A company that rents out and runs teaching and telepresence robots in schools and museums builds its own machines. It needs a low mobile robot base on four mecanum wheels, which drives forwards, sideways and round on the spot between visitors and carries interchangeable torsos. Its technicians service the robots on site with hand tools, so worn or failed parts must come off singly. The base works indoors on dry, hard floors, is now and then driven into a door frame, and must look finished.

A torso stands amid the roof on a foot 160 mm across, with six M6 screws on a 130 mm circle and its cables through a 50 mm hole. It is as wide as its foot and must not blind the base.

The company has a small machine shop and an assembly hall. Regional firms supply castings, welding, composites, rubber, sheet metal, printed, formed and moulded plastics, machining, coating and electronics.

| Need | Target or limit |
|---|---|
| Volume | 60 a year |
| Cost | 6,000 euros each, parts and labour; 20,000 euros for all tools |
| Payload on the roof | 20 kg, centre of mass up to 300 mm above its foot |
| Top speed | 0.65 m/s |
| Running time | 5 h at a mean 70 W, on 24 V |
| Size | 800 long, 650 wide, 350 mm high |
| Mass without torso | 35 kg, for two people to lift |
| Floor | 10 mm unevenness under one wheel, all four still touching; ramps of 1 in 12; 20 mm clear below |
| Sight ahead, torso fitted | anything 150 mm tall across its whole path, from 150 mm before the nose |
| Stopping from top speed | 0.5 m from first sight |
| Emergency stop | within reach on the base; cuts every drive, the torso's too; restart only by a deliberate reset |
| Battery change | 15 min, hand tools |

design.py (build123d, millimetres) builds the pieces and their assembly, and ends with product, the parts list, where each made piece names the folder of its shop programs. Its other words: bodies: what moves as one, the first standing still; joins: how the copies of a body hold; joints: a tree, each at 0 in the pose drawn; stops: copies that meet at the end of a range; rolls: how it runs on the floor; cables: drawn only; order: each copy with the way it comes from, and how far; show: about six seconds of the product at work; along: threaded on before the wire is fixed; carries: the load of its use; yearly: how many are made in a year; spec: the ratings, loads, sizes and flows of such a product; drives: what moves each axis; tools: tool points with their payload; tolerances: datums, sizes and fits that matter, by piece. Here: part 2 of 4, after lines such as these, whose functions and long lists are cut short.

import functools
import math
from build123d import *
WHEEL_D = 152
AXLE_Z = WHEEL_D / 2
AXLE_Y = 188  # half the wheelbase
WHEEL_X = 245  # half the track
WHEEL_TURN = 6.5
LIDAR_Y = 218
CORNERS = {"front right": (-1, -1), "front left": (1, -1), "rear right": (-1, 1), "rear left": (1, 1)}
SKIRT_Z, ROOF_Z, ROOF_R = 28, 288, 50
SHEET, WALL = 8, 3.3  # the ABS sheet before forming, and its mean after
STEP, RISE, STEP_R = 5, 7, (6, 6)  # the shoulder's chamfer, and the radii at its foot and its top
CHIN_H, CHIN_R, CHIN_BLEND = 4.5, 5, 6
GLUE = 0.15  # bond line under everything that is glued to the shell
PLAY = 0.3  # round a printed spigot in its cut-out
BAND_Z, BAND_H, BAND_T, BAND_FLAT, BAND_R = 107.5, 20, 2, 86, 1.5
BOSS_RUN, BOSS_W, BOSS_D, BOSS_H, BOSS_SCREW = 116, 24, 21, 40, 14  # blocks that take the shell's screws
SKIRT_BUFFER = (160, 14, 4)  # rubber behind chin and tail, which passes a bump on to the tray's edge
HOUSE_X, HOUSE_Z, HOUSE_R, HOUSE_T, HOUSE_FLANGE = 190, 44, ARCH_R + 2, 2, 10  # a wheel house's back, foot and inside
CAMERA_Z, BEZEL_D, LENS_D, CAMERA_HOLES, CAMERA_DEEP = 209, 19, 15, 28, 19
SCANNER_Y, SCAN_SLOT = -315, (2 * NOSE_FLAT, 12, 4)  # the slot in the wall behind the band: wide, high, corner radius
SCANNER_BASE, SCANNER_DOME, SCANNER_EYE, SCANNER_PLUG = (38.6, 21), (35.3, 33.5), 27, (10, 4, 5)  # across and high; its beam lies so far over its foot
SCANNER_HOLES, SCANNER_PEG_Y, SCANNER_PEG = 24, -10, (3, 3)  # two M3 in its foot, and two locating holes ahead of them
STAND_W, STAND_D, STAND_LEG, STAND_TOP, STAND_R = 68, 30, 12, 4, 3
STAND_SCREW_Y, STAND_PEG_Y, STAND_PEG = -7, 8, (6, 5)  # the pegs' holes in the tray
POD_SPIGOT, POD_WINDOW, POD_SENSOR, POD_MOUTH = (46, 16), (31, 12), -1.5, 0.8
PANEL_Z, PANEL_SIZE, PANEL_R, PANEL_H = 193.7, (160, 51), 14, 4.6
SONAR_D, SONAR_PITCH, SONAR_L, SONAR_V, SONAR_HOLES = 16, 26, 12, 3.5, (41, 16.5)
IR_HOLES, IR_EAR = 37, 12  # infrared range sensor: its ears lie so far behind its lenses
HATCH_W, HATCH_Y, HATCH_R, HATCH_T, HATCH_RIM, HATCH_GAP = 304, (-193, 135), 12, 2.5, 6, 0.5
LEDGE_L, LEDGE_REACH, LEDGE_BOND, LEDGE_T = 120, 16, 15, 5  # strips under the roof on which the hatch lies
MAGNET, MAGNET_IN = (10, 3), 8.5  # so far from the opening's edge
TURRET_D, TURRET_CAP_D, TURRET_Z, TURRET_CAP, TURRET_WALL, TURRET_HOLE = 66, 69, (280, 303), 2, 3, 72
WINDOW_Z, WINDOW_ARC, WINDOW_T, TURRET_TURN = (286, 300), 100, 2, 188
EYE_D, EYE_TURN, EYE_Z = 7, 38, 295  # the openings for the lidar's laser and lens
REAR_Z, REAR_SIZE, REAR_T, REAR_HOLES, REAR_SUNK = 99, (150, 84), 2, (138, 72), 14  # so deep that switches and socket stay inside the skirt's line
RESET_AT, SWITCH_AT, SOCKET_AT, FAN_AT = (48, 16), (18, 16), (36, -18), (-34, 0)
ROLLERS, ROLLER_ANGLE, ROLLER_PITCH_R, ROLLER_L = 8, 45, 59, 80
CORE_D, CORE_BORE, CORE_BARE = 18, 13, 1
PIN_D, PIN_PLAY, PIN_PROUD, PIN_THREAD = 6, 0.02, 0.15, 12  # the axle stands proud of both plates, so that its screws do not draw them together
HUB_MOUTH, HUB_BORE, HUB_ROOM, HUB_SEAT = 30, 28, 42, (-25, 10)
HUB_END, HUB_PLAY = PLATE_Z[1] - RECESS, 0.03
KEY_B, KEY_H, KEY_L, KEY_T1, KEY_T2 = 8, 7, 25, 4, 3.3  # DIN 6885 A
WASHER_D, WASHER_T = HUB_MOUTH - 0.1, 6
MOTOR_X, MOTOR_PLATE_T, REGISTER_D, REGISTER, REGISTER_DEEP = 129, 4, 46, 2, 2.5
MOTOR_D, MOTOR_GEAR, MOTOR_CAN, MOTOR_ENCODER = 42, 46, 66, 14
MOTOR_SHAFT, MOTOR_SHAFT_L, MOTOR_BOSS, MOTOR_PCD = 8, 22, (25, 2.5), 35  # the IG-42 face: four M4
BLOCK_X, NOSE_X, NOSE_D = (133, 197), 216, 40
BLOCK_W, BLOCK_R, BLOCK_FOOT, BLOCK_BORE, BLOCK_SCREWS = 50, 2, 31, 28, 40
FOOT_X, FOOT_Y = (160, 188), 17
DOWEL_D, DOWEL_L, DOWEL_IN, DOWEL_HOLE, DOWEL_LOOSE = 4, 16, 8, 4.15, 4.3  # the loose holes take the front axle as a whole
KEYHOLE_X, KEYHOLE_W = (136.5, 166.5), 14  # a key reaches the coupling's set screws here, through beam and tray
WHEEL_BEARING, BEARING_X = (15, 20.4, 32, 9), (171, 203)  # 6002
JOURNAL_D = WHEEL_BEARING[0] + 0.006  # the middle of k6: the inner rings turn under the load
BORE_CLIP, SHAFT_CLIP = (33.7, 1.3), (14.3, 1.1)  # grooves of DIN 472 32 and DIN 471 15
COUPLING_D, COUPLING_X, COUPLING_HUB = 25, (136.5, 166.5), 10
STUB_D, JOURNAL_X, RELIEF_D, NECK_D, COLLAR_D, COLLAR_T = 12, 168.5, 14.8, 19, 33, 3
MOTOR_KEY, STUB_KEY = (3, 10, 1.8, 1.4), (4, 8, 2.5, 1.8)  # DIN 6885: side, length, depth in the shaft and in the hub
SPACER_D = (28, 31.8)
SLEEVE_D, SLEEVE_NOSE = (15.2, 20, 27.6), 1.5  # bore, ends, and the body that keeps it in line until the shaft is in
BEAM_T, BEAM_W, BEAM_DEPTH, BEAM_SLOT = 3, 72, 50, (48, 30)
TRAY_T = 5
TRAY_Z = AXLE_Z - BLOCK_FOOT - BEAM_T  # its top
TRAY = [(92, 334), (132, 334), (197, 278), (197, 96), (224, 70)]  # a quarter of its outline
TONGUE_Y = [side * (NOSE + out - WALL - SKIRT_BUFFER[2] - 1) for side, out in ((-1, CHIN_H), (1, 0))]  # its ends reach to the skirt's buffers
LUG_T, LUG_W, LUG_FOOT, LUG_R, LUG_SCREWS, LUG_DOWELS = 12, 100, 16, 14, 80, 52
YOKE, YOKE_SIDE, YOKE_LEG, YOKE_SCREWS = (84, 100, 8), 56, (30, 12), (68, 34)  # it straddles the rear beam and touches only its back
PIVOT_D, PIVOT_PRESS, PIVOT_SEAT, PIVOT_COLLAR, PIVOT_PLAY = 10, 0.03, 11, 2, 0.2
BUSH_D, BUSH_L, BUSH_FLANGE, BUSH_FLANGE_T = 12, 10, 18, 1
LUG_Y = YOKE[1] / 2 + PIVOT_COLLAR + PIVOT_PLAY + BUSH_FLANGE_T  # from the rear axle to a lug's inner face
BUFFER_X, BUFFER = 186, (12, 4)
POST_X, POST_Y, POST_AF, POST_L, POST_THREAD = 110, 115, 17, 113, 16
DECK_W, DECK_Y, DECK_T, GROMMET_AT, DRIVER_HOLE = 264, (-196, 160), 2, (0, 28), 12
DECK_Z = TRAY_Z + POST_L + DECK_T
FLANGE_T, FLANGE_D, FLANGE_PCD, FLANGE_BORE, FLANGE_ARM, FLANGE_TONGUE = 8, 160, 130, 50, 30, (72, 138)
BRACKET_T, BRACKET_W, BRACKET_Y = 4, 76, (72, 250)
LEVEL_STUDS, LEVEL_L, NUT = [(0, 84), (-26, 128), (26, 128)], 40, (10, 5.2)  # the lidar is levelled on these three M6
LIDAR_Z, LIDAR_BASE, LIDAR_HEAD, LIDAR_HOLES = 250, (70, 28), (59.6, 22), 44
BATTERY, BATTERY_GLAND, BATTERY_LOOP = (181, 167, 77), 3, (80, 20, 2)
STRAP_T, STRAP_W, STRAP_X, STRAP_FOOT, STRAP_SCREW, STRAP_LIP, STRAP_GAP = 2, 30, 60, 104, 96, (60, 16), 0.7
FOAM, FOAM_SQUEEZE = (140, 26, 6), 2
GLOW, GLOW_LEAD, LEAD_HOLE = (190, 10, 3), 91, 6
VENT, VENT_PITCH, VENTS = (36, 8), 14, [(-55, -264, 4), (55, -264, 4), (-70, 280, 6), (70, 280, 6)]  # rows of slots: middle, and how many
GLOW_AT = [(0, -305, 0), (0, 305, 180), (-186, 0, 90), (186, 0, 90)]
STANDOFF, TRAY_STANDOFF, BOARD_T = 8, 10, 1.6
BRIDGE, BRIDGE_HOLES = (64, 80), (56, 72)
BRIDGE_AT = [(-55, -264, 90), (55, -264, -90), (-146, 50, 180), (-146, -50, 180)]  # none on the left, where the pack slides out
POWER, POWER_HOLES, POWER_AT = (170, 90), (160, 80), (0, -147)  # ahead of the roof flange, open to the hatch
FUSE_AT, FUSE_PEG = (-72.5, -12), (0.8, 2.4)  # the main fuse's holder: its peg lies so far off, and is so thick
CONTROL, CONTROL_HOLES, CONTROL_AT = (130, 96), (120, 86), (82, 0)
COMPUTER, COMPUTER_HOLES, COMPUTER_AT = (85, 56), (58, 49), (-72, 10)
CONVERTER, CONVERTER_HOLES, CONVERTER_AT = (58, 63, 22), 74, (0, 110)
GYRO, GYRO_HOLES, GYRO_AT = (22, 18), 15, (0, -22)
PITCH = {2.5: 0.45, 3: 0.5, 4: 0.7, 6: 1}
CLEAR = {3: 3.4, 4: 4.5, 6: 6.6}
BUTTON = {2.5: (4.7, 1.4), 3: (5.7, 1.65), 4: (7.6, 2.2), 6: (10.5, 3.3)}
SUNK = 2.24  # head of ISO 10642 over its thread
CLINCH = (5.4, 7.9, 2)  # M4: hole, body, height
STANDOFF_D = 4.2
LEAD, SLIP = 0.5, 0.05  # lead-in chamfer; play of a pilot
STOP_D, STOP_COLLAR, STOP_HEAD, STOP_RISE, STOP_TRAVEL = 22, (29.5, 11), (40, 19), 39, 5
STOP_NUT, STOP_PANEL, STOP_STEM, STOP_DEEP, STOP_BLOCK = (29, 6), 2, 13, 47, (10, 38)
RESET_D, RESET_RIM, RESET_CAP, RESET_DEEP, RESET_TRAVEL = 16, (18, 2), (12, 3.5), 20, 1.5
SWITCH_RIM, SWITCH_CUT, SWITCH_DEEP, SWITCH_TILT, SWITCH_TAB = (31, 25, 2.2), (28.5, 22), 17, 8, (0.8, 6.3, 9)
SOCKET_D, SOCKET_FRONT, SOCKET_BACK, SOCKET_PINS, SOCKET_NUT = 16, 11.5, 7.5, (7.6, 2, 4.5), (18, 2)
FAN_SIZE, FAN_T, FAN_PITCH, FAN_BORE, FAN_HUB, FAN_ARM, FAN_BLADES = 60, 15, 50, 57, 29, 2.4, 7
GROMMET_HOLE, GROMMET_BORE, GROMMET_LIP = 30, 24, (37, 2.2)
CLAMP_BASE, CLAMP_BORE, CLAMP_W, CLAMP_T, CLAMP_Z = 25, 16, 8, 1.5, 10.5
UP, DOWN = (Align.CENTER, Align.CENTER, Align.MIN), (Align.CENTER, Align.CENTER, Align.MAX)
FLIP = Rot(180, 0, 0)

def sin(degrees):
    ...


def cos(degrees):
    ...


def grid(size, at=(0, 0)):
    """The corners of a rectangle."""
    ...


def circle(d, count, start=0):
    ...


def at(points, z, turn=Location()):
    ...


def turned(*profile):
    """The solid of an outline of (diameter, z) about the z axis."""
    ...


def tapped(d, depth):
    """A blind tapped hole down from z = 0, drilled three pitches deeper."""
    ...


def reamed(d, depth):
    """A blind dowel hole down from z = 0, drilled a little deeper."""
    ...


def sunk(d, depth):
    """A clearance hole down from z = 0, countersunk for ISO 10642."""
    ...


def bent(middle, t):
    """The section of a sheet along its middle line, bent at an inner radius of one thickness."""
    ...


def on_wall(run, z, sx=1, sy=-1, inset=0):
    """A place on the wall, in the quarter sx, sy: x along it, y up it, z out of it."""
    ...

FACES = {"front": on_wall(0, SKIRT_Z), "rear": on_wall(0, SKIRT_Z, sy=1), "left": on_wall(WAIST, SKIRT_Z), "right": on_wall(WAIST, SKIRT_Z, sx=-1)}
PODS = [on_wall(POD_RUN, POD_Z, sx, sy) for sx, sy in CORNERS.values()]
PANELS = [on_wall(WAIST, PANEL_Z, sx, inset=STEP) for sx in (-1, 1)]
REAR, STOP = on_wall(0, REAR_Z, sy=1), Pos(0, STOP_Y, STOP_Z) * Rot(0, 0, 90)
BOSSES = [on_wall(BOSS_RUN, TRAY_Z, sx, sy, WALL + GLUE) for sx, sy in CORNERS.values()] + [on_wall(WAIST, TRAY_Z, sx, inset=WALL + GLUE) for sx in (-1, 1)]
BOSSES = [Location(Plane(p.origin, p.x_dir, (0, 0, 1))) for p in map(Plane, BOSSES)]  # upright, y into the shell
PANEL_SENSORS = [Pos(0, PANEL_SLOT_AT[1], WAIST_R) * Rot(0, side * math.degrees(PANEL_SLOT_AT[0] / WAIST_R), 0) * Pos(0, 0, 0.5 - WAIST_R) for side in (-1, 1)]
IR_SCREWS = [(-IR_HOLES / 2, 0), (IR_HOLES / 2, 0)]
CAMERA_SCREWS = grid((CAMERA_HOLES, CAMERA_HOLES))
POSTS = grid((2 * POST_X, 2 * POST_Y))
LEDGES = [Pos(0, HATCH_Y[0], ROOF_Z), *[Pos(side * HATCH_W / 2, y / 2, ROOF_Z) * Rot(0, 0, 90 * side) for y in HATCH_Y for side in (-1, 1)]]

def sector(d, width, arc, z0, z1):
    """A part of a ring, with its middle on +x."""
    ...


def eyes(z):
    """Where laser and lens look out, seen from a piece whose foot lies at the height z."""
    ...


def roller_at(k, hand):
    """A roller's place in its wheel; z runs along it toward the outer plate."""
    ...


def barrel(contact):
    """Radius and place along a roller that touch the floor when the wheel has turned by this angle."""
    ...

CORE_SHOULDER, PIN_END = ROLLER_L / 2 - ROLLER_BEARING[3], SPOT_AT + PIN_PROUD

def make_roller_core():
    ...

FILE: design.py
def tread_body():
    """The barrel, solid: its flank keeps the wheel's envelope a circle."""
    (r, z), end = barrel(360 / ROLLERS / 2 + 2), ROLLER_L / 2 - CORE_BARE
    with BuildPart() as body:
        with BuildSketch(Plane.XZ):
            with BuildLine():
                ThreePointArc((r, -z), barrel(0), (r, z))
                Polyline((r, z), (0, z), (0, -z), (r, -z))
            make_face()
            Rectangle(WHEEL_D, 2 * end, mode=Mode.INTERSECT)
        revolve(axis=Axis.Z)
    return body.part


def make_roller_tread():
    with BuildPart() as tread:
        add(tread_body())
        add(make_roller_core(), mode=Mode.SUBTRACT)
        Cylinder(CORE_D / 2 - 1, ROLLER_L, mode=Mode.SUBTRACT)
    return tread.part


def axle_end():
    d = PIN_D - PIN_PLAY
    return [(d - 0.6, PIN_END), (d, PIN_END - 0.3)]


def make_roller_axle():
    """A plain pin, pushed through both plates and the roller's bearings."""
    with BuildPart() as axle:
        add(turned((0, PIN_END), *axle_end(), *[(d, -z) for d, z in axle_end()[::-1]], (0, -PIN_END)))
        with Locations(Pos(0, 0, PIN_END), FLIP * Pos(0, 0, PIN_END)):
            add(tapped(4, PIN_THREAD), mode=Mode.SUBTRACT)
    return axle.part


def make_end_washer():  # deep in the hub
    with BuildPart() as washer:
        Cylinder(WASHER_D / 2, WASHER_T, align=UP)
        chamfer(washer.edges().group_by(Axis.Z)[-1], LEAD)
        Cylinder(CLEAR[6] / 2, 3 * WASHER_T, mode=Mode.SUBTRACT)
    return washer.part


# ======== Drive. z runs outward from the robot's middle, +x points to the block's foot.

SHAFT_X = (COUPLING_X[1] - COUPLING_HUB, WHEEL_X + HUB_SEAT[1] - 0.5)
KEY_X = WHEEL_X + sum(HUB_SEAT) / 2
SHAFT_THREAD = 16


def shaft_outline():
    """From the coupling's end to the wheel's."""
    d, shoulder, collar, seat = JOURNAL_D, BEARING_X[1] + WHEEL_BEARING[3], WHEEL_X + HUB_SEAT[0], HUB_BORE - HUB_PLAY
    return [(STUB_D - 2 * LEAD, SHAFT_X[0]), (STUB_D, SHAFT_X[0] + LEAD), (STUB_D, JOURNAL_X - LEAD), (d - 2 * LEAD, JOURNAL_X - LEAD), (d, JOURNAL_X), (d, shoulder), (NECK_D, shoulder),
            (NECK_D, collar - COLLAR_T), (COLLAR_D, collar - COLLAR_T), (COLLAR_D, collar), (seat, collar), (seat, SHAFT_X[1] - LEAD), (seat - 2 * LEAD, SHAFT_X[1])]


def relief_outline():
    """The journal is eased between its two seats."""
    a, b = BEARING_X[0] + WHEEL_BEARING[3] + 1, BEARING_X[1] - 1
    return [(JOURNAL_D, a), (RELIEF_D, a + 2), (RELIEF_D, b - 2), (JOURNAL_D, b)]


STUB_KEY_X = (SHAFT_X[0] + LEAD, SHAFT_X[0] + LEAD + STUB_KEY[1])


def make_wheel_shaft():
    with BuildPart() as shaft:
        add(turned((0, SHAFT_X[0]), *sorted(shaft_outline() + relief_outline(), key=lambda point: point[1]), (0, SHAFT_X[1])))
        add(sector(NECK_D, (NECK_D - SHAFT_CLIP[0]) / 2, 360, BEARING_X[0] - SHAFT_CLIP[1], BEARING_X[0]), mode=Mode.SUBTRACT)
        with BuildSketch(Plane.XZ.offset(HUB_BORE / 2 - KEY_T1)):  # keyway, DIN 6885
            with Locations((0, KEY_X)):
                SlotOverall(KEY_L, KEY_B, rotation=90)
        extrude(amount=KEY_H, mode=Mode.SUBTRACT)
        with BuildSketch(Plane.YZ.offset(STUB_D / 2 - STUB_KEY[2])):  # the coupling's keyway, open to the end
            SlotCenterPoint((0, SHAFT_X[0]), (0, STUB_KEY_X[1]), STUB_KEY[0])
        extrude(amount=STUB_KEY[0], mode=Mode.SUBTRACT)
        with Locations((0, 0, SHAFT_X[1])):
            add(tapped(6, SHAFT_THREAD), mode=Mode.SUBTRACT)
    return shaft.part


FOOT_SCREWS = [(x, side * FOOT_Y) for x in FOOT_X for side in (-1, 1)]
FOOT_DOWELS = [(sum(FOOT_X) / 2, side * FOOT_Y) for side in (-1, 1)]
FOOT_THREAD, PLATE_THREAD = 15, 10
CLIP_X = BEARING_X[1] + WHEEL_BEARING[3]


def make_bearing_block():
    d = WHEEL_BEARING[2]
    with BuildPart() as block:
        with BuildSketch(Plane.XY.offset(BLOCK_X[0])) as section:
            with Locations(((BLOCK_FOOT - BLOCK_W / 2) / 2, 0)):
                Rectangle(BLOCK_FOOT + BLOCK_W / 2, BLOCK_W)
            fillet(section.vertices().group_by(Axis.X)[0], BLOCK_R)
        extrude(amount=BLOCK_X[1] - BLOCK_X[0])
        with Locations((0, 0, BLOCK_X[1])):
            Cylinder(NOSE_D / 2, NOSE_X - BLOCK_X[1], align=UP)  # it reaches into the hub
        add(turned((0, BLOCK_X[0]), (REGISTER_D + 2 * LEAD, BLOCK_X[0]), (REGISTER_D, BLOCK_X[0] + LEAD), (REGISTER_D, BLOCK_X[0] + REGISTER_DEEP), (BLOCK_BORE, BLOCK_X[0] + REGISTER_DEEP),
                   (BLOCK_BORE, BEARING_X[0]), (d, BEARING_X[0]), (d, CLIP_X), (BORE_CLIP[0], CLIP_X), (BORE_CLIP[0], CLIP_X + BORE_CLIP[1]), (d, CLIP_X + BORE_CLIP[1]),
                   (d, NOSE_X - LEAD), (d + 2 * LEAD, NOSE_X), (0, NOSE_X)), mode=Mode.SUBTRACT)
        with Locations(*[Pos(x, y, BLOCK_X[0]) * FLIP for x, y in grid((BLOCK_SCREWS, BLOCK_SCREWS))]):
            add(tapped(4, PLATE_THREAD), mode=Mode.SUBTRACT)
        with Locations(*[Pos(BLOCK_FOOT, y, z) * Rot(0, 90, 0) for z, y in FOOT_SCREWS]):
            add(tapped(6, FOOT_THREAD), mode=Mode.SUBTRACT)
        with Locations(*[Pos(BLOCK_FOOT, y, z) * Rot(0, 90, 0) for z, y in FOOT_DOWELS]):
            add(reamed(DOWEL_D, DOWEL_IN + 1), mode=Mode.SUBTRACT)
        with BuildSketch(Plane.YZ):
            with Locations((0, sum(KEYHOLE_X) / 2)):
                SlotOverall(KEYHOLE_X[1] - KEYHOLE_X[0], KEYHOLE_W, rotation=90)
        extrude(amount=BLOCK_FOOT, mode=Mode.SUBTRACT)
    return block.part


SPACER_L = BEARING_X[1] - BEARING_X[0] - WHEEL_BEARING[3]


def make_bearing_spacer():
    """It lies between the outer rings."""
    bore, d = SPACER_D
    with BuildPart() as spacer:
        add(turned((bore, 0), (d - 0.6, 0), (d, 0.3), (d, SPACER_L - 0.3), (d - 0.6, SPACER_L), (bore, SPACER_L)))
    return spacer.part


def sleeve_end():
    return [(SLEEVE_D[1], 0), (SLEEVE_D[1], SLEEVE_NOSE), (SLEEVE_D[2] - 2 * LEAD, SLEEVE_NOSE), (SLEEVE_D[2], SLEEVE_NOSE + LEAD)]


def make_bearing_sleeve():
    """It lies between the inner rings: a tube under the inboard one backs both while the shaft is pressed in."""
    bore = SLEEVE_D[0]
    with BuildPart() as sleeve:
        add(turned((bore, 0), *sleeve_end(), *[(d, SPACER_L - z) for d, z in sleeve_end()[::-1]], (bore, SPACER_L)))
    return sleeve.part


def make_motor_plate():
    """z = 0 lies on the gearbox."""
    high, d = MOTOR_PLATE_T + REGISTER, REGISTER_D - SLIP
    with BuildPart() as plate:
        with BuildSketch():
            RectangleRounded(BLOCK_W, BLOCK_W, BLOCK_R)
            with Locations(*grid((BLOCK_SCREWS, BLOCK_SCREWS))):
                Circle(CLEAR[4] / 2, mode=Mode.SUBTRACT)
        extrude(amount=MOTOR_PLATE_T)
        add(turned((0, 1), (d, 1), (d, high - LEAD), (d - 2 * LEAD, high), (0, high)))
        add(turned((0, 0), (MOTOR_BOSS[0] + 2 * SLIP + 2 * LEAD, 0), (MOTOR_BOSS[0] + 2 * SLIP, LEAD), (MOTOR_BOSS[0] + 2 * SLIP, high), (0, high)), mode=Mode.SUBTRACT)
        with Locations(*[(x, y, high) for x, y in circle(MOTOR_PCD, 4, 45)]):
            add(sunk(4, high), mode=Mode.SUBTRACT)
    return plate.part


# ======== Frame

def beam_section():
    y = (BEAM_W - BEAM_T) / 2
    return [(-y, BEAM_DEPTH), (-y, BEAM_T / 2), (y, BEAM_T / 2), (y, BEAM_DEPTH)]


BEAM_SCREWS = [(side * x, y) for side in (-1, 1) for x, y in FOOT_SCREWS]
BEAM_DOWELS = [(side * x, y) for side in (-1, 1) for x, y in FOOT_DOWELS]
YOKE_HOLES, YOKE_DOWELS = grid(YOKE_SCREWS), circle(YOKE_SCREWS[0], 2)


def keyholes(y=0):
    with BuildSketch() as slots:
        with Locations(*[(side * sum(KEYHOLE_X) / 2, y) for side in (-1, 1)]):
            SlotOverall(KEYHOLE_X[1] - KEYHOLE_X[0], KEYHOLE_W)
    return slots.sketch


def make_axle_beam():
    """A channel along x; z = 0 is its back."""
    with BuildPart() as beam:
        extrude(Plane.YZ * bent(beam_section(), BEAM_T), amount=BLOCK_X[1], both=True)
        with BuildSketch():
            with Locations(*BEAM_SCREWS, *YOKE_HOLES):
                Circle(CLEAR[6] / 2)
            with Locations(*BEAM_DOWELS, *YOKE_DOWELS):
                Circle(DOWEL_HOLE / 2)
            SlotOverall(*BEAM_SLOT)  # the motors' plugs
            add(keyholes())
        extrude(amount=BEAM_T, mode=Mode.SUBTRACT)
    return beam.part


PIVOT_Z = BEAM_T + BLOCK_FOOT  # from the beam's back
LEG_H, LEG_Y = PIVOT_Z + PIVOT_D + 2, (YOKE[1] - YOKE_LEG[1]) / 2


def yoke_outline():
    half = [(YOKE_LEG[0] / 2, -YOKE[1] / 2), (YOKE[0] / 2, -YOKE_SIDE / 2), (YOKE[0] / 2, YOKE_SIDE / 2), (YOKE_LEG[0] / 2, YOKE[1] / 2)]
    with BuildSketch() as outline:
        Polygon(*half, *[(-x, -y) for x, y in half], align=None)
    return outline.sketch


def make_pivot_yoke():
    """In the beam's frame. Both pins sit in this one milled piece, so the bent flanges have no part in the pivot's fit."""
    with BuildPart() as yoke:
        extrude(yoke_outline(), amount=-YOKE[2])
        with GridLocations(0, 2 * LEG_Y, 1, 2):
            Box(*YOKE_LEG, LEG_H, align=UP)
        with BuildSketch():
            SlotOverall(*BEAM_SLOT)  # the motors' plugs
            with Locations(*YOKE_HOLES):
                Circle(3)  # M6
            with Locations(*YOKE_DOWELS):
                Circle(DOWEL_D / 2)
        extrude(amount=-YOKE[2], mode=Mode.SUBTRACT)
        with Locations(*[Pos(0, side * YOKE[1] / 2, PIVOT_Z) * Rot(-90 * side, 0, 0) for side in (-1, 1)]):
            add(turned((0, 0), (PIVOT_D + 2 * LEAD, 0), (PIVOT_D, -LEAD), (PIVOT_D, -YOKE_LEG[1]), (0, -YOKE_LEG[1])), mode=Mode.SUBTRACT)
    return yoke.part


PIVOT_L = PIVOT_COLLAR + BUSH_L + LEAD


def pivot_journal():
    d = PIVOT_D - 0.03
    return [(d - 2 * LEAD, PIVOT_L), (d, PIVOT_L - LEAD), (d, PIVOT_COLLAR), (BUSH_FLANGE, PIVOT_COLLAR)]


def pivot_seat():
    d = PIVOT_D + PIVOT_PRESS
    return [(d - 2 * LEAD, -PIVOT_SEAT), (d, LEAD - PIVOT_SEAT), (d, 0), (BUSH_FLANGE, 0)]


def make_pivot_pin():
    """z = 0 lies on the yoke; the bush's flange runs on its collar."""
    with BuildPart() as pin:
        add(turned((0, PIVOT_L), *pivot_journal(), *pivot_seat()[::-1], (0, -PIVOT_SEAT)))
    return pin.part


def lug_outline():
    high = AXLE_Z - TRAY_Z
    with BuildSketch() as outline:
        Polygon((-LUG_W / 2, -high), (LUG_W / 2, -high), (LUG_W / 2, LUG_FOOT + 6 - high), (LUG_R, LUG_R), (-LUG_R, LUG_R), (-LUG_W / 2, LUG_FOOT + 6 - high), align=None)
        fillet(outline.vertices().filter_by(lambda v: v.Y > 1 - high), 8)
    return outline.sketch


def make_pivot_lug():
    """z is the pivot's axis, y points up."""
    d = BUSH_D
    with BuildPart() as lug:
        extrude(lug_outline(), amount=-LUG_T)
        add(turned((0, 0), (d + 2 * LEAD, 0), (d, -LEAD), (d, -LUG_T), (0, -LUG_T)), mode=Mode.SUBTRACT)
        with Locations(*[Pos(side * LUG_SCREWS / 2, TRAY_Z - AXLE_Z, -LUG_T / 2) * Rot(90, 0, 0) for side in (-1, 1)]):
            add(tapped(6, FOOT_THREAD), mode=Mode.SUBTRACT)
        with Locations(*[Pos(side * LUG_DOWELS / 2, TRAY_Z - AXLE_Z, -LUG_T / 2) * Rot(90, 0, 0) for side in (-1, 1)]):
            add(reamed(DOWEL_D, DOWEL_IN + 1), mode=Mode.SUBTRACT)
    return lug.part


STAND_H = BAND_Z - SCANNER_EYE - TRAY_Z
SCANNER_SCREWS, SCANNER_PEGS = ([(side * SCANNER_HOLES / 2, y) for side in (-1, 1)] for y in (0, SCANNER_PEG_Y))
STAND_SCREWS, STAND_PEGS = ([(side * (STAND_W - STAND_LEG) / 2, y) for side in (-1, 1)] for y in (STAND_SCREW_Y, STAND_PEG_Y))


def peg(hole, depth):
    """Up from z = 0, for a hole of this size."""
    d, high = hole - PLAY, depth - LEAD
    return turned((0, 0), (d, 0), (d, high - LEAD), (d - 2 * LEAD, high), (0, high))

def make_scanner_stand():
    """An arch; z = 0 lies on the tray. Its pegs let it and the scanner go on only one way round."""
    with BuildPart() as stand:
        with BuildSketch(Plane.XZ) as arch:
            Rectangle(STAND_W, STAND_H, align=(Align.CENTER, Align.MIN))
            Rectangle(STAND_W - 2 * STAND_LEG, STAND_H - STAND_TOP, align=(Align.CENTER, Align.MIN), mode=Mode.SUBTRACT)
            fillet(arch.vertices().filter_by(lambda v: v.Y > STAND_TOP), STAND_R)
        extrude(amount=STAND_D / 2, both=True)
        with Locations(*at(STAND_PEGS, 0, FLIP)):
            add(peg(*STAND_PEG))
        with Locations(*at(SCANNER_PEGS, STAND_H)):
            add(peg(*SCANNER_PEG))
        with Locations(*STAND_SCREWS):
            Cylinder(2.5, 11, align=UP, mode=Mode.SUBTRACT)  # heat-set insert M4
        with Locations(*at(SCANNER_SCREWS, STAND_H)):
            Cylinder(CLEAR[3] / 2, STAND_TOP, align=DOWN, mode=Mode.SUBTRACT)
    return stand.part


STAND_HOLES, STAND_PINS = ([(x, y + SCANNER_Y) for x, y in points] for points in (STAND_SCREWS, STAND_PEGS))
FRONT_SCREWS, FRONT_DOWELS = ([(x, y - AXLE_Y) for x, y in points] for points in (BEAM_SCREWS, BEAM_DOWELS))
LUG_HOLES, LUG_PINS = (grid((pitch, 2 * LUG_Y + LUG_T), (0, AXLE_Y)) for pitch in (LUG_SCREWS, LUG_DOWELS))
SHELL_SCREWS = [tuple((place * Pos(0, BOSS_SCREW, 0)).position)[:2] for place in BOSSES]
STRAP_HOLES = grid((2 * STRAP_X, 2 * STRAP_SCREW))
BRIDGES = [Pos(x, y, TRAY_Z - TRAY_T + TRAY_STANDOFF) * Rot(0, 0, turn) for x, y, turn in BRIDGE_AT]
BRIDGE_STANDOFFS = [tuple((place * Pos(*hole)).position)[:2] for place in BRIDGES for hole in grid(BRIDGE_HOLES)]
GLOW_HOLES = [(x + GLOW_LEAD * cos(turn), y + GLOW_LEAD * sin(turn)) for x, y, turn in GLOW_AT]
TRAY_DRILLED = ((SHELL_SCREWS + STAND_HOLES, CLEAR[4]), (BRIDGE_STANDOFFS, STANDOFF_D), (FRONT_DOWELS, DOWEL_LOOSE))


def tray_outline():
    nose, tail = ((SKIRT_BUFFER[0] / 2, y) for y in TONGUE_Y)
    side = [tail, *TRAY, *[(x, -y) for x, y in TRAY[::-1]], nose]
    with BuildSketch() as flat:
        Polygon(*side[::-1], *[(-x, y) for x, y in side], align=None)
        fillet(flat.vertices(), 8)
        for points, d in ((FRONT_SCREWS + LUG_HOLES + POSTS, CLEAR[6]), (STRAP_HOLES, CLINCH[0]), (GLOW_HOLES, LEAD_HOLE), (STAND_PINS, STAND_PEG[0])):
            with Locations(*points):
                Circle(d / 2, mode=Mode.SUBTRACT)
        add(keyholes(-AXLE_Y), mode=Mode.SUBTRACT)
        for x, y, count in VENTS:  # air comes in here
            with Locations((x, y)):
                with GridLocations(VENT_PITCH, 0, count, 1):
                    SlotOverall(*VENT, rotation=90, mode=Mode.SUBTRACT)
    return flat.sketch


def make_tray():
    """z = 0 is its underside."""
    with BuildPart() as tray:
        extrude(tray_outline(), amount=TRAY_T)
        for points, d in (*TRAY_DRILLED, (LUG_PINS, DOWEL_HOLE)):
            with Locations(*points):
                Cylinder(d / 2, TRAY_T, align=UP, mode=Mode.SUBTRACT)
    return tray.part


def make_post():
    with BuildPart() as post:
        with BuildSketch():
            RegularPolygon(POST_AF / 2, 6, major_radius=False)
        extrude(amount=POST_L)
        with Locations(Pos(0, 0, POST_L), FLIP):
            add(tapped(6, POST_THREAD), mode=Mode.SUBTRACT)
    return post.part


POWER_SCREWS = grid(POWER_HOLES) + [(0, side * POWER_HOLES[1] / 2) for side in (-1, 1)]
DECK_STANDOFFS = [(POWER_AT[0] + x, POWER_AT[1] + y) for x, y in POWER_SCREWS] + grid(CONTROL_HOLES[::-1], CONTROL_AT) + [(GYRO_AT[0] + side * GYRO_HOLES / 2, GYRO_AT[1]) for side in (-1, 1)]
COMPUTER_STANDOFFS = grid(COMPUTER_HOLES, COMPUTER_AT)
CONVERTER_SCREWS = [(CONVERTER_AT[0], CONVERTER_AT[1] + side * CONVERTER_HOLES / 2) for side in (-1, 1)]


def make_deck():
    with BuildPart() as deck:
        with BuildSketch():
            with Locations((0, sum(DECK_Y) / 2)):
                RectangleRounded(DECK_W, DECK_Y[1] - DECK_Y[0], 15)
            for points, d in ((POSTS, CLEAR[6]), (DECK_STANDOFFS + COMPUTER_STANDOFFS, STANDOFF_D), (CONVERTER_SCREWS, CLINCH[0]), ([GROMMET_AT], GROMMET_HOLE), (STRAP_HOLES, DRIVER_HOLE)):
                with Locations(*points):
                    Circle(d / 2, mode=Mode.SUBTRACT)
        extrude(amount=DECK_T)
    return deck.part


def flange_outline():
    with BuildSketch() as outline:
        Circle(FLANGE_D / 2)
        for post in POSTS[:2]:
            SlotCenterPoint((0, 0), post, FLANGE_ARM)
        with Locations((0, FLANGE_TONGUE[1] / 2)):
            RectangleRounded(*FLANGE_TONGUE, 6)
        fillet(outline.vertices().filter_by(lambda v: abs(math.hypot(v.X, v.Y) - FLANGE_D / 2) < 0.01), 3)
        Circle(FLANGE_BORE / 2, mode=Mode.SUBTRACT)
    return outline.sketch


def make_roof_flange():
    """It takes a torso: six M6 round a cable hole. z = 0 is its underside."""
    with BuildPart() as flange:
        extrude(flange_outline(), amount=FLANGE_T)
        with Locations(*circle(FLANGE_PCD, 6), *LEVEL_STUDS):
            Cylinder(3, FLANGE_T, align=UP, mode=Mode.SUBTRACT)  # M6
        with Locations(*[(x, y, FLANGE_T) for x, y in POSTS]):
            add(sunk(6, FLANGE_T), mode=Mode.SUBTRACT)
    return flange.part


def make_lidar_bracket():
    """A flat plate, clamped between nuts on three studs; z = 0 is its underside."""
    with BuildPart() as bracket:
        with BuildSketch():
            with Locations((0, sum(BRACKET_Y) / 2)):
                RectangleRounded(BRACKET_W, BRACKET_Y[1] - BRACKET_Y[0], 6)
            for points, d in ((LEVEL_STUDS, CLEAR[6]), (grid((LIDAR_HOLES, LIDAR_HOLES), (0, LIDAR_Y)), CLEAR[3])):
                with Locations(*points):
                    Circle(d / 2, mode=Mode.SUBTRACT)
        extrude(amount=BRACKET_T)
    return bracket.part


STRAP_TOP = BATTERY[2] + FOAM[2] - FOAM_SQUEEZE + STRAP_T / 2


def strap_section():
    y, low = BATTERY[1] / 2 + STRAP_GAP + STRAP_T / 2, STRAP_T / 2
    return [(-STRAP_FOOT, low), (-y, low), (-y, STRAP_TOP), (y, STRAP_TOP), (y, low), (STRAP_FOOT, low)]


def lip_section():
    x = BATTERY[0] / 2 - STRAP_X + STRAP_GAP + STRAP_T / 2
    return [(0, STRAP_TOP), (x, STRAP_TOP), (x, STRAP_TOP - STRAP_LIP[1])]


def make_battery_strap():
    with BuildPart() as strap:
        extrude(Plane.YZ * bent(strap_section(), STRAP_T), amount=STRAP_W / 2, both=True)
        extrude(Plane.XZ * bent(lip_section(), STRAP_T), amount=STRAP_LIP[0] / 2, both=True)  # it keeps the pack from sliding out
        with Locations((0, -STRAP_SCREW), (0, STRAP_SCREW)):
            Cylinder(CLEAR[4] / 2, 4 * STRAP_T, mode=Mode.SUBTRACT)
    return strap.part


def make_battery_pad():
    with BuildPart() as pad:
        with BuildSketch():
            RectangleRounded(FOAM[1], FOAM[0], 3)
        extrude(amount=FOAM[2])
    return pad.part


def board(size, holes):
    with BuildPart() as plate:
        with BuildSketch():
            RectangleRounded(*size, 3)
            with Locations(*holes):
                Circle(1.6, mode=Mode.SUBTRACT)
        extrude(amount=BOARD_T)
    return plate.part


def make_bridge_board():
    return board(BRIDGE, grid(BRIDGE_HOLES))


def make_power_board():
    with BuildPart() as plate:
        add(board(POWER, POWER_SCREWS))
        with Locations((FUSE_AT[0], FUSE_AT[1] - FUSE_PEG[0])):
            Cylinder(FUSE_PEG[1] / 2, BOARD_T, align=UP, mode=Mode.SUBTRACT)
    return plate.part


def make_controller_board():
    return board(CONTROL, grid(CONTROL_HOLES))


# ======== Bought parts

def socket(d):
    """The hexagon socket of a screw, down from z = 0."""
    with BuildPart() as hole:
        with BuildSketch():
            RegularPolygon(0.31 * d, 6, major_radius=False)
        extrude(amount=-0.4 * d)
    return hole.part


def shank(d, length):
    return [(0, -length), (d - 1.2 * PITCH[d], -length), (d, 0.6 * PITCH[d] - length)]


@functools.cache
def make_button_screw(d, length):
    head, high = BUTTON[d]
    with BuildPart() as screw:
        with BuildSketch(Plane.XZ):
            with BuildLine():
                Polyline((0.38 * d, high), (0, high), *[(r / 2, z) for r, z in shank(d, length)], (d / 2, 0), (head / 2, 0), (head / 2, 0.15 * high))
                RadiusArc((0.38 * d, high), (head / 2, 0.15 * high), 0.6 * head)
            make_face()
        revolve(axis=Axis.Z)
        add(Pos(0, 0, high) * socket(d), mode=Mode.SUBTRACT)
    return screw.part


@functools.cache
def make_sunk_screw(d, length):
    with BuildPart() as screw:
        add(turned(*shank(d, length), (d, (1 - SUNK) * d / 2), (SUNK * d, 0), (0, 0)))
        add(socket(d), mode=Mode.SUBTRACT)
    return screw.part


def make_set_screw(d, length):
    with BuildPart() as screw:
        add(turned(*shank(d, length), (d, 0), (0, 0)))
        add(socket(0.8 * d), mode=Mode.SUBTRACT)
    return screw.part


@functools.cache
def make_tapping_screw(d, length):
    head, high = 1.9 * d, 0.83 * d
    with BuildPart() as screw:
        add(turned((0, -length), (0.2 * d, -length), (d, 0.8 * d - length), (d, 0), (head, 0), (head, 0.58 * high), (0.66 * head, high), (0, high)))
        with Locations(Pos(0, 0, high), Pos(0, 0, high) * Rot(0, 0, 90)):
            Box(d, 0.22 * d, d, mode=Mode.SUBTRACT)
    return screw.part


def make_stud(d, length):
    return turned(*shank(d, length), (d, 0), (0, 0))


def make_sleeve(bore, d, z0, z1):
    """A washer, insert or standoff."""
    return turned((bore, z0), (d, z0), (d, z1), (bore, z1))


def make_clinch_nut():
    hole, body, high = CLINCH
    return turned((4, -0.9), (hole, -0.9), (hole, 0), (body, 0), (body, high), (4, high))


def make_nut():
    with BuildPart() as nut:
        with BuildSketch():
            RegularPolygon(NUT[0] / 2, 6, major_radius=False)
            Circle(3, mode=Mode.SUBTRACT)
        extrude(amount=NUT[1])
    return nut.part


def make_lock_nut():
    with BuildPart() as nut:
        with BuildSketch():
            RegularPolygon(3.5, 6, major_radius=False)
        extrude(amount=3.2)
        Cylinder(3.3, 5, align=UP)
        Cylinder(2, 5, align=UP, mode=Mode.SUBTRACT)
    return nut.part


def raceway(d, width):
    return [(d, 0.3 * width), (d - 0.2 * width, 0.4 * width), (d - 0.2 * width, 0.6 * width), (d, 0.7 * width)]


def make_inner_ring(bore, ring, outside, width):
    return turned((bore + 0.4, 0), (ring, 0), *raceway(ring, width), (ring, width), (bore + 0.4, width), (bore, width - 0.2), (bore, 0.2))


def make_outer_ring(bore, ring, outside, width):
    """With its balls and seals."""
    lip, inner = outside - 0.3 * (outside - bore), ring + 0.06
    return turned((inner, 0.3), (lip, 0.3), (lip, 0), (outside - 0.4, 0), (outside, 0.2), (outside, width - 0.2), (outside - 0.4, width), (lip, width), (lip, width - 0.3), (inner, width - 0.3),
                  *raceway(inner, width)[::-1])


def make_key():
    with BuildPart() as key:
        with BuildSketch():
            SlotOverall(KEY_L, KEY_B)
        extrude(amount=KEY_H)
        chamfer(key.edges().group_by(Axis.Z)[0] + key.edges().group_by(Axis.Z)[-1], 0.3)
    return key.part


def make_stub_key():
    side, length = STUB_KEY[:2]
    with BuildPart() as key:
        Box(side, side, length, align=(Align.MIN, Align.CENTER, Align.MIN))
        chamfer(key.edges().filter_by(Axis.Z), 0.2)
    return key.part


def make_dowel():
    return turned((0, 0), (DOWEL_D - 0.4, 0), (DOWEL_D, 0.6), (DOWEL_D, DOWEL_L - 0.6), (DOWEL_D - 0.4, DOWEL_L), (0, DOWEL_L))


def make_gearbox():
    """The front face lies on z = 0."""
    with BuildPart() as box:
        Cylinder(MOTOR_D / 2, MOTOR_GEAR, align=DOWN)
        chamfer(box.edges().filter_by(GeomType.CIRCLE), 0.4)
        Cylinder(MOTOR_BOSS[0] / 2, MOTOR_BOSS[1], align=UP)
        with PolarLocations(MOTOR_PCD / 2, 4, 45):
            Cylinder(2, 16, mode=Mode.SUBTRACT)
        Cylinder(MOTOR_SHAFT / 2 + 0.1, 16, mode=Mode.SUBTRACT)
    return box.part


MOTOR_PLUG = (MOTOR_D / 2 + 3, 0, -MOTOR_GEAR - MOTOR_CAN - MOTOR_ENCODER / 2)


def make_motor():
    with BuildPart() as motor:
        with Locations((0, 0, -MOTOR_GEAR)):
            Cylinder(MOTOR_D / 2 - 0.1, MOTOR_CAN, align=DOWN)
        fillet(motor.edges().group_by(Axis.Z)[0], 1.2)
        with Locations((0, 0, -MOTOR_GEAR - MOTOR_CAN)):
            Cylinder(0.45 * MOTOR_D, MOTOR_ENCODER, align=DOWN)  # the encoder's cap
        with Locations(Pos(*MOTOR_PLUG) * Rot(0, 90, 0)):
            Box(8, 20, 9, align=DOWN)  # keyed socket for windings and encoder
            Box(6, 18, 8, mode=Mode.SUBTRACT)
    return motor.part


def make_motor_shaft():
    with BuildPart() as shaft:
        add(turned((0, -8), (MOTOR_SHAFT, -8), (MOTOR_SHAFT, MOTOR_SHAFT_L - 0.4), (MOTOR_SHAFT - 0.8, MOTOR_SHAFT_L), (0, MOTOR_SHAFT_L)))
        side, length, deep, _ = MOTOR_KEY
        with Locations((MOTOR_SHAFT / 2 - deep, 0, COUPLING_X[0] + COUPLING_HUB - MOTOR_X - 0.2)):  # it comes with its key
            Box(side, side, length, align=(Align.MIN, Align.CENTER, Align.MAX))
    return shaft.part


def make_coupling_hub(bore, key, jaws):
    """z = 0 is its back; the keyway, with the set screw over it, lies on +x."""
    with BuildPart() as hub:
        Cylinder(COUPLING_D / 2, COUPLING_HUB, align=UP)
        for turn in (jaws, jaws + 180):
            add(Rot(0, 0, turn) * sector(COUPLING_D, 6, 60, COUPLING_HUB, 2 * COUPLING_HUB - 0.5))
        Cylinder(bore / 2 + 0.01, 2 * COUPLING_HUB, mode=Mode.SUBTRACT)
        Box(bore / 2 + key[3], key[0] + 0.02, 2 * COUPLING_HUB, align=(Align.MIN, Align.CENTER, Align.CENTER), mode=Mode.SUBTRACT)
        with Locations(Pos(0, 0, COUPLING_HUB / 2) * Rot(0, 90, 0)):
            Cylinder(2, COUPLING_D, align=UP, mode=Mode.SUBTRACT)
    return hub.part


def make_coupling_spider():
    with BuildPart() as spider:
        Cylinder(COUPLING_D / 2 - 6.05, COUPLING_HUB, align=UP)
        for k in range(4):
            add(Rot(0, 0, 45 + 90 * k) * sector(COUPLING_D - 0.4, 6.5, 30, 0, COUPLING_HUB))
        Cylinder(MOTOR_SHAFT / 2 + 0.3, 3 * COUPLING_HUB, mode=Mode.SUBTRACT)
    return spider.part


def make_buffer():
    d, high = BUFFER
    return turned((0, 0), (d, 0), (0.84 * d, -high), (0, -high))


def make_magnet():
    d, high = MAGNET
    return turned((0, 0), (d, 0), (d, high), (0, high))


def make_battery():
    with BuildPart() as pack:
        Box(*BATTERY, align=UP)
        fillet(pack.edges().filter_by(Axis.Z), 5)
        chamfer(pack.edges().group_by(Axis.Z)[-1], 1.5)
        with Locations((*GROMMET_AT, BATTERY[2])):
            Cylinder(6, BATTERY_GLAND, align=UP)  # its lead leaves here
        wide, high, t = BATTERY_LOOP
        with BuildSketch(Plane.XY.offset(high)):  # the loop to pull it by
            with Locations((BATTERY[0] / 2, 0)):
                RectangleRounded(2 * high, wide, 8)
                RectangleRounded(2 * (high - t), wide - 2 * t, 8 - t, mode=Mode.SUBTRACT)
        extrude(amount=high)
    return pack.part


def make_computer():
    """Its origin lies amid its holes."""
    with BuildPart() as computer:
        with BuildSketch():
            with Locations((-10, 0)):
                RectangleRounded(*COMPUTER, 3)
            with Locations(*grid(COMPUTER_HOLES)):
                Circle(1.35, mode=Mode.SUBTRACT)
        extrude(amount=BOARD_T)
        for x, y, size in ((-45, -19, (17, 13, 16)), (-45, -1, (17, 13, 16)), (-43, 18, (21, 16, 13.5)), (0, -24.5, (51, 5, 8.5)), (2, 3, (15, 15, 9)), (21, 25, (9, 7, 3.2))):
            with Locations((x, y, BOARD_T)):  # USB, USB, network, header, heat sink, supply
                Box(*size, align=UP)
    return computer.part


def make_converter():
    with BuildPart() as converter:
        Box(*CONVERTER, align=UP)
        with Locations((0, 0, CONVERTER[2])):
            with GridLocations(6, 0, 9, 1):
                Box(3.5, CONVERTER[1], 10, mode=Mode.SUBTRACT)
        with BuildSketch():
            SlotOverall(CONVERTER_HOLES + 12, 14, rotation=90)
            with GridLocations(0, CONVERTER_HOLES, 1, 2):
                Circle(CLEAR[4] / 2, mode=Mode.SUBTRACT)
        extrude(amount=3)
    return converter.part


def make_gyro():
    with BuildPart() as gyro:
        with BuildSketch():
            RectangleRounded(*GYRO, 2)
            with GridLocations(GYRO_HOLES, 0, 2, 1):
                Circle(1.6, mode=Mode.SUBTRACT)
        extrude(amount=BOARD_T)
        Box(4, 4, BOARD_T + 1, align=UP)
        with Locations((0, -6.5, BOARD_T)):
            Box(10, 4.5, 6, align=UP)
    return gyro.part


LIDAR_MOTOR = (0, -54)


def make_lidar_base():
    d, high = LIDAR_BASE
    with BuildPart() as base:
        with BuildSketch():
            Circle(d / 2)
            with Locations(LIDAR_MOTOR):
                Circle(15)
            make_hull()  # the belt runs under this cover
        extrude(amount=high)
        with Locations((0, 0, high)):
            Cylinder(10.05, 20, mode=Mode.SUBTRACT)
        with Locations(*grid((LIDAR_HOLES, LIDAR_HOLES))):
            Cylinder(1.5, 8, align=UP, mode=Mode.SUBTRACT)
        with Locations((d / 2, 0, 10)):
            Box(8, 14, 6)  # its plug
    return base.part


def make_lidar_head():
    """z = 0 is the turret's lower edge; it looks along +x."""
    d, high = LIDAR_HEAD
    with BuildPart() as head:
        add(turned((0, -12), (20, -12), (20, -1), (d, -1), (d, high - 1), (0, high - 1)))
        with Locations(*eyes(TURRET_Z[0])):
            Cylinder(EYE_D / 2 - 0.5, 6, mode=Mode.SUBTRACT)  # laser and lens
    return head.part


def make_nose_scanner():
    """z = 0 is its foot. Its head turns inside the closed dome."""
    (side, high), (d, top) = SCANNER_BASE, SCANNER_DOME
    with BuildPart() as scanner:
        with BuildSketch():
            RectangleRounded(side, side, 4)
        extrude(amount=high)
        Cylinder(d / 2, top, align=UP)
        fillet(scanner.edges().group_by(Axis.Z)[-1], 1)
        with Locations(*SCANNER_SCREWS):
            Cylinder(1.5, 8, align=UP, mode=Mode.SUBTRACT)
        with Locations(*SCANNER_PEGS):
            Cylinder(SCANNER_PEG[0] / 2, SCANNER_PEG[1], align=UP, mode=Mode.SUBTRACT)
        with Locations((0, side / 2, high / 2)):
            Box(*SCANNER_PLUG, align=(Align.CENTER, Align.MIN, Align.CENTER))  # its keyed plug
    return scanner.part


def make_camera():
    """z = 0 is its board's front."""
    with BuildPart() as camera:
        with BuildSketch():
            RectangleRounded(CAMERA_HOLES + 4.6, CAMERA_HOLES + 4.6, 2)
            with Locations(*CAMERA_SCREWS):
                Circle(1.2, mode=Mode.SUBTRACT)
        extrude(amount=-BOARD_T)
        Cylinder(7, CAMERA_DEEP - 2.5, align=UP)
        with Locations((0, -8, -BOARD_T)):
            Box(10, 4.5, 5, align=DOWN)
    return camera.part


def make_camera_window():
    with BuildPart() as window:
        Cylinder(LENS_D / 2, 1, align=UP)
    return window.part


def make_range_sensor():
    """z = 0 is the front of its lenses."""
    with BuildPart() as sensor:
        with BuildSketch():
            RectangleRounded(29.5, 8.4, 2)
        extrude(amount=-8)
        with Locations((-10, 0), (7, 0)):
            Cylinder(3.2, 2, mode=Mode.SUBTRACT)
        with Locations((0, 0, -7.2)):
            Box(29.5, 13, 6.3, align=DOWN)
        with BuildSketch(Plane.XY.offset(-IR_EAR)):
            SlotCenterToCenter(IR_HOLES, 7.5)
            with Locations(*IR_SCREWS):
                Circle(1.6, mode=Mode.SUBTRACT)
        extrude(amount=-1.5)
        with Locations((0, 0, -IR_EAR - 1.5)):
            Box(8, 4.5, 5, align=DOWN)  # its plug
    return sensor.part


def make_sonar():
    """z = 0 is its board's front."""
    with BuildPart() as sonar:
        with BuildSketch():
            Rectangle(45, 20.5)
            with Locations(*grid(SONAR_HOLES)):
                Circle(1.2, mode=Mode.SUBTRACT)
        extrude(amount=-BOARD_T)
        with GridLocations(SONAR_PITCH, 0, 2, 1):
            add(turned((0, 0), (SONAR_D, 0), (SONAR_D, SONAR_L + 0.4), (SONAR_D - 2, SONAR_L + 0.4), (SONAR_D - 2, SONAR_L), (0, SONAR_L)))
        with Locations((0, -6, -BOARD_T)):
            Box(12, 4.5, 6, align=DOWN)
    return sonar.part


def make_strip(size):
    with BuildPart() as strip:
        Box(*size, align=UP)
    return strip.part


def make_stop_body():
    """z = 0 lies on the panel's front."""
    (d, high), floor = STOP_COLLAR, STOP_COLLAR[1] - STOP_TRAVEL - 1
    return turned((0, -STOP_STEM), (STOP_D, -STOP_STEM), (STOP_D, 0), (d, 0), (d, high - 1), (d - 2, high), (STOP_D - 3.7, high), (STOP_D - 3.7, floor), (0, floor))


def make_stop_button():
    with BuildPart() as head:
        with Locations((0, 0, STOP_RISE)):
            Cylinder(STOP_HEAD[0] / 2, STOP_HEAD[1], align=DOWN)
        fillet(head.edges().group_by(Axis.Z)[-1], STOP_HEAD[1] / 2)
        fillet(head.edges().group_by(Axis.Z)[0], 1.5)
        with Locations((0, 0, STOP_COLLAR[1] - 0.8)):
            Cylinder(STOP_D / 2 - 2, STOP_HEAD[1], align=UP)
    return head.part


def make_stop_nut():
    with BuildPart() as nut:
        with BuildSketch(Plane.XY.offset(-STOP_PANEL)):
            Circle(STOP_NUT[0] / 2)
            with PolarLocations(STOP_NUT[0] / 2, 12):
                Circle(1.4, mode=Mode.SUBTRACT)
            Circle(STOP_D / 2, mode=Mode.SUBTRACT)
        extrude(amount=-STOP_NUT[1])
    return nut.part


def make_stop_contacts():
    with BuildPart() as contacts:
        with BuildSketch(Plane.XY.offset(-STOP_STEM)):
            RectangleRounded(STOP_COLLAR[0], STOP_COLLAR[0], 2)
        extrude(amount=-6)
        with Locations((0, 0, -STOP_DEEP)):
            with GridLocations(STOP_BLOCK[0], 0, 2, 1):
                Box(STOP_BLOCK[0] - 0.3, STOP_BLOCK[1], STOP_DEEP - STOP_STEM - 6, align=UP)
            with GridLocations(STOP_BLOCK[0], STOP_BLOCK[1] - 10, 2, 2):
                Cylinder(3.2, 4, mode=Mode.SUBTRACT)  # terminal screws
    return contacts.part


def make_reset_body():
    """z = 0 lies on the panel's front."""
    (d, high), bore = RESET_RIM, RESET_CAP[0] + 0.2
    with BuildPart() as body:
        add(turned((0, -RESET_DEEP), (RESET_D, -RESET_DEEP), (RESET_D, 0), (d, 0), (d, high - 1), (d - 2, high), (bore, high), (bore, -3 - RESET_TRAVEL), (0, -3 - RESET_TRAVEL)))
        with Locations((-4, 0, -RESET_DEEP), (4, 0, -RESET_DEEP)):
            Box(0.5, 2.8, 6, align=DOWN)
    return body.part


def make_reset_cap():
    d, high = RESET_CAP
    return turned((0, -3), (d, -3), (d, high - 0.5), (d - 1, high), (0, high))


def make_reset_nut():
    with BuildPart() as nut:
        with BuildSketch(Plane.XY.offset(-REAR_T)):
            RegularPolygon(9.5, 6, major_radius=False)
            Circle(RESET_D / 2, mode=Mode.SUBTRACT)
        extrude(amount=-3)
    return nut.part


def make_switch_housing():
    (long, wide), end = SWITCH_CUT, SWITCH_CUT[0] / 2 - 0.2
    with BuildPart() as housing:
        with BuildSketch():
            RectangleRounded(*SWITCH_RIM[:2], 1)
        extrude(amount=SWITCH_RIM[2])
        Box(long - 0.3, wide - 0.3, SWITCH_DEEP, align=DOWN)
        with BuildSketch(Plane.XZ):  # snap wedges
            Polygon((end, -0.8), (end + 0.75, -3.4), (end, -11), align=None)
            mirror(about=Plane.YZ)
        extrude(amount=5, both=True)
        with Locations((0, 0, -5.6)):
            Box(long - 2.3, wide - 1.7, long, align=UP, mode=Mode.SUBTRACT)
        with Locations(Pos(0, 0, SWITCH_RIM[2] / 2) * Rot(90, 0, 0)):
            Cylinder(0.65, wide - 0.8, mode=Mode.SUBTRACT)
        with Locations(*at(grid((10, 11), (5, 0)), -SWITCH_DEEP)):
            Box(*SWITCH_TAB, align=DOWN)
    return housing.part


def make_switch_rocker():
    """It stands at off."""
    r, top = SWITCH_CUT[0] / 2 - 1.3, 1.4
    with BuildPart() as level:
        with BuildSketch(Plane.XZ):
            Circle(r)
            Polygon((0, top), (r, top + r * sin(SWITCH_TILT)), (r, -2), (-r, -2), (-r, top + r * sin(SWITCH_TILT)), align=None, mode=Mode.INTERSECT)
        extrude(amount=SWITCH_CUT[1] / 2 - 1, both=True)
        Cylinder(0.6, SWITCH_CUT[1] - 0.9, rotation=(90, 0, 0))
    with BuildPart() as rocker:
        with Locations(Pos(0, 0, SWITCH_RIM[2] / 2) * Rot(0, -SWITCH_TILT, 0)):
            add(level.part)
    return rocker.part


def make_charge_socket():
    """z = 0 lies on the panel's back."""
    d, (pins, pin, cup) = SOCKET_D, SOCKET_PINS
    with BuildPart() as body:
        add(turned((0, -SOCKET_BACK), (d, -SOCKET_BACK), (d, -2.5), (d + 3, -2.5), (d + 3, 0), (d, 0), (d, SOCKET_FRONT), (d - 2.8, SOCKET_FRONT), (d - 2.8, 1), (0, 1)))
        with Locations(*at(circle(pins, 3, 30), -SOCKET_BACK - cup)):
            Cylinder(pin / 2, cup + SOCKET_BACK + SOCKET_FRONT - 2, align=UP)
    return body.part


def make_socket_nut():
    with BuildPart() as nut:
        with BuildSketch(Plane.XY.offset(REAR_T)):
            RegularPolygon(SOCKET_NUT[0] / 2, 6, major_radius=False)
            Circle(SOCKET_D / 2, mode=Mode.SUBTRACT)
        extrude(amount=SOCKET_NUT[1])
    return nut.part


def make_fan_frame():
    with BuildPart() as frame:
        with BuildSketch():
            RectangleRounded(FAN_SIZE, FAN_SIZE, 4)
            Circle(FAN_BORE / 2, mode=Mode.SUBTRACT)
            with Locations(*grid((FAN_PITCH, FAN_PITCH))):
                Circle(2.15, mode=Mode.SUBTRACT)
        extrude(amount=FAN_T)
        Cylinder(FAN_HUB / 2, FAN_ARM, align=UP)
        with PolarLocations((FAN_BORE + FAN_HUB) / 4, 3, -90):
            Box((FAN_BORE - FAN_HUB) / 2 + 2, 3.8, FAN_ARM, align=UP)
    return frame.part


def make_fan_rotor():
    low, high, tip = FAN_ARM + 0.4, FAN_T - 0.5, FAN_BORE / 2 - 0.8
    with BuildPart() as blade:
        for r, pitch in ((FAN_HUB / 2 - 0.6, 48), (tip + 2, 28)):
            half = 0.44 * (high - low) / sin(pitch)
            with BuildSketch(Plane((r, 0, (low + high) / 2), (0, cos(pitch), sin(pitch)), (1, 0, 0))):
                with BuildLine():
                    ThreePointArc((-half, 0), (0, 0.14 * half + 0.9), (half, 0))
                    ThreePointArc((half, 0), (0, 0.14 * half), (-half, 0))
                make_face()
        loft()
        Cylinder(tip, high, align=UP, mode=Mode.INTERSECT)
    with BuildPart() as rotor:
        add(turned((0, low), (FAN_HUB, low), (FAN_HUB, high - 1), (FAN_HUB - 2, high), (0, high)))
        with PolarLocations(0, FAN_BLADES):
            add(blade.part)
    return rotor.part


def make_shaft_clip():
    """DIN 471: it thins toward its lugs."""
    r = SHAFT_CLIP[0] / 2
    with BuildPart() as ring:
        with BuildSketch():
            with Locations((0, 0.4)):
                Circle(r + 1.8)
            with Locations((-3.3, -r - 1.2), (3.3, -r - 1.2)):
                RectangleRounded(3.4, 4, 0.8)
                Circle(0.85, mode=Mode.SUBTRACT)
            Circle(r, mode=Mode.SUBTRACT)
            Rectangle(3.3, 2 * r, align=(Align.CENTER, Align.MAX), mode=Mode.SUBTRACT)
        extrude(amount=SHAFT_CLIP[1] - 0.1)
    return ring.part


def make_bore_clip():
    """DIN 472."""
    r = BORE_CLIP[0] / 2
    with BuildPart() as ring:
        with BuildSketch():
            Circle(r)
            with Locations((0, -0.6)):
                Circle(r - 2.6, mode=Mode.SUBTRACT)
            with Locations(*circle(2 * r - 5.6, 15, -90)[1::13]):
                Circle(2.6)
                Circle(1.25, mode=Mode.SUBTRACT)
            Rectangle(6.6, 2 * r, align=(Align.CENTER, Align.MAX), mode=Mode.SUBTRACT)
        extrude(amount=BORE_CLIP[1] - 0.1)
    return ring.part


def make_pivot_bush():
    """z = 0 lies under its flange."""
    end = BUSH_FLANGE_T - BUSH_L
    return turned((PIVOT_D, end), (BUSH_D - 0.9, end), (BUSH_D, end + 0.8), (BUSH_D, 0), (BUSH_FLANGE, 0), (BUSH_FLANGE, BUSH_FLANGE_T), (PIVOT_D + 0.6, BUSH_FLANGE_T), (PIVOT_D, BUSH_FLANGE_T - 0.3))


def make_lead_bush():
    """z = 0 lies under its flange."""
    return turned((4.2, 1), (9, 1), (9, 0), (LEAD_HOLE - 0.2, 0), (LEAD_HOLE - 0.2, -1.8), (4.2, -1.8))

def make_cable_clamp():
    """z = 0 is its sticky back; the leads run along x."""
    with BuildPart() as clamp:
        with BuildSketch():
            RectangleRounded(CLAMP_BASE, CLAMP_BASE, 2)
        extrude(amount=CLAMP_T)
        with BuildSketch(Plane.YZ):
            with Locations((0, CLAMP_Z)):
                Circle(CLAMP_BORE / 2 + CLAMP_T)
                Rectangle(CLAMP_W, CLAMP_Z, align=(Align.CENTER, Align.MAX))
                Circle(CLAMP_BORE / 2, mode=Mode.SUBTRACT)
        extrude(amount=CLAMP_W / 2, both=True)
    return clamp.part


def make_grommet():
    """z = 0 lies on the deck."""
    (d, t), low = GROMMET_LIP, -DECK_T
    with BuildPart() as grommet:
        add(turned((GROMMET_BORE, t), (d, t), (d, 0), (GROMMET_HOLE, 0), (GROMMET_HOLE, low), (d, low), (d, low - t), (GROMMET_BORE, low - t)))
        fillet(grommet.edges().group_by(Axis.Z)[0] + grommet.edges().group_by(Axis.Z)[-1], 0.8)
    return grommet.part


# ======== Places

HANDS = [-sx * sy for sx, sy in CORNERS.values()]  # like hands lie on a diagonal: from above, the top rollers form an X
DRIVES = [Location(Plane((0, sy * AXLE_Y, AXLE_Z), (0, 0, sy), (sx, 0, 0))) for sx, sy in CORNERS.values()]
SHAFTS = [drive * Rot(0, 0, -WHEEL_TURN * hand) for drive, hand in zip(DRIVES, HANDS)]
WHEELS = [shaft * Pos(0, 0, WHEEL_X) for shaft in SHAFTS]
MOTORS = [drive * Pos(0, 0, MOTOR_X) * Rot(0, 0, 180 * (sy < 0)) for drive, (_, sy) in zip(DRIVES, CORNERS.values())]  # plugs up
ROLLER_PLACES = [wheel * roller_at(k, hand) for wheel, hand in zip(WHEELS, HANDS) for k in range(ROLLERS)]
BOTH = (Location(), FLIP)
ROCKER = Pos(0, AXLE_Y, AXLE_Z + BLOCK_FOOT + BEAM_T) * FLIP
PIVOTS = [Location(Plane((0, AXLE_Y, AXLE_Z), (-side, 0, 0), (0, side, 0))) for side in (-1, 1)]  # z away from the beam, y up
TURRET = Pos(0, LIDAR_Y, TURRET_Z[0]) * Rot(0, 0, TURRET_TURN)
STAND, SCANNER = (Pos(0, SCANNER_Y, TRAY_Z + z) for z in (0, STAND_H))
RANGERS = [pod * Pos(0, 0, POD_SENSOR) for pod in PODS] + [panel * place for panel in PANELS for place in PANEL_SENSORS]
SONARS = [panel * Pos(0, SONAR_V, PANEL_H - SONAR_L) for panel in PANELS]
FRONT, OUTSIDE, INSIDE = FACES["front"], REAR * Pos(0, 0, -REAR_SUNK), REAR * Pos(0, 0, -REAR_SUNK - REAR_T)  # the rear panel's two faces
HOUSES = [Rot(0, 0, 180 * (sy > 0)) for _, sy in CORNERS.values()]
BUFFER_V = TRAY_Z - TRAY_T / 2 - SKIRT_Z
SKIRT_BUFFERS = [FACES[end] * Pos(0, BUFFER_V, out - WALL - GLUE) for end, out in (("front", CHIN_H), ("rear", 0))]
CLAMPS = {f"{corner} house": Location(Plane((sx * HOUSE_X, sy * 250, 98), (0, 0, 1), (-sx, 0, 0))) for corner, (sx, sy) in CORNERS.items()}
CLAMPS |= {f"{name} ledge": ledge * Pos(0, 0, -HATCH_RIM - LEDGE_T) * FLIP for name, ledge in zip(("front", *CORNERS), LEDGES)}
CLAMPS |= {f"{name} roof": Pos(x, y, ROOF_Z - WALL - GLUE) * Rot(0, 0, 90) * FLIP for name, x, y in (("front", -96, -240), ("rear", -120, 215))}
CLAMPS["tail"] = on_wall(70, 205, -1, 1, STEP + WALL + GLUE) * Rot(0, 0, 90) * FLIP
FAN = INSIDE * Pos(*FAN_AT) * FLIP * Rot(0, 0, 180)
UNDER, BOARDS_Z = TRAY_Z - TRAY_T, DECK_Z - DECK_T + STANDOFF
ON_POWER, ON_CONTROL = Pos(*POWER_AT, BOARDS_Z), Pos(*CONTROL_AT, BOARDS_Z) * Rot(0, 0, 90)
DOWELS = [Pos(x, y, TRAY_Z + BEAM_T + DOWEL_IN) * FLIP for x, y in FRONT_DOWELS] + [ROCKER * place for place in at(BEAM_DOWELS, BEAM_T + DOWEL_IN, FLIP)] + at(LUG_PINS, TRAY_Z + DOWEL_IN, FLIP)
DOWELS += [ROCKER * place for place in at(YOKE_DOWELS, -DOWEL_IN)]
KEY_TOPS = [d / 2 + side - deep for d, (side, _, deep, _) in ((MOTOR_SHAFT, MOTOR_KEY), (STUB_D, STUB_KEY))]
STRAPS = [Rot(0, 0, turn) * Pos(STRAP_X, 0, TRAY_Z) for turn in (0, 180)]
GLOWS = [Pos(x, y, UNDER) * Rot(0, 0, turn) * FLIP for x, y, turn in GLOW_AT]
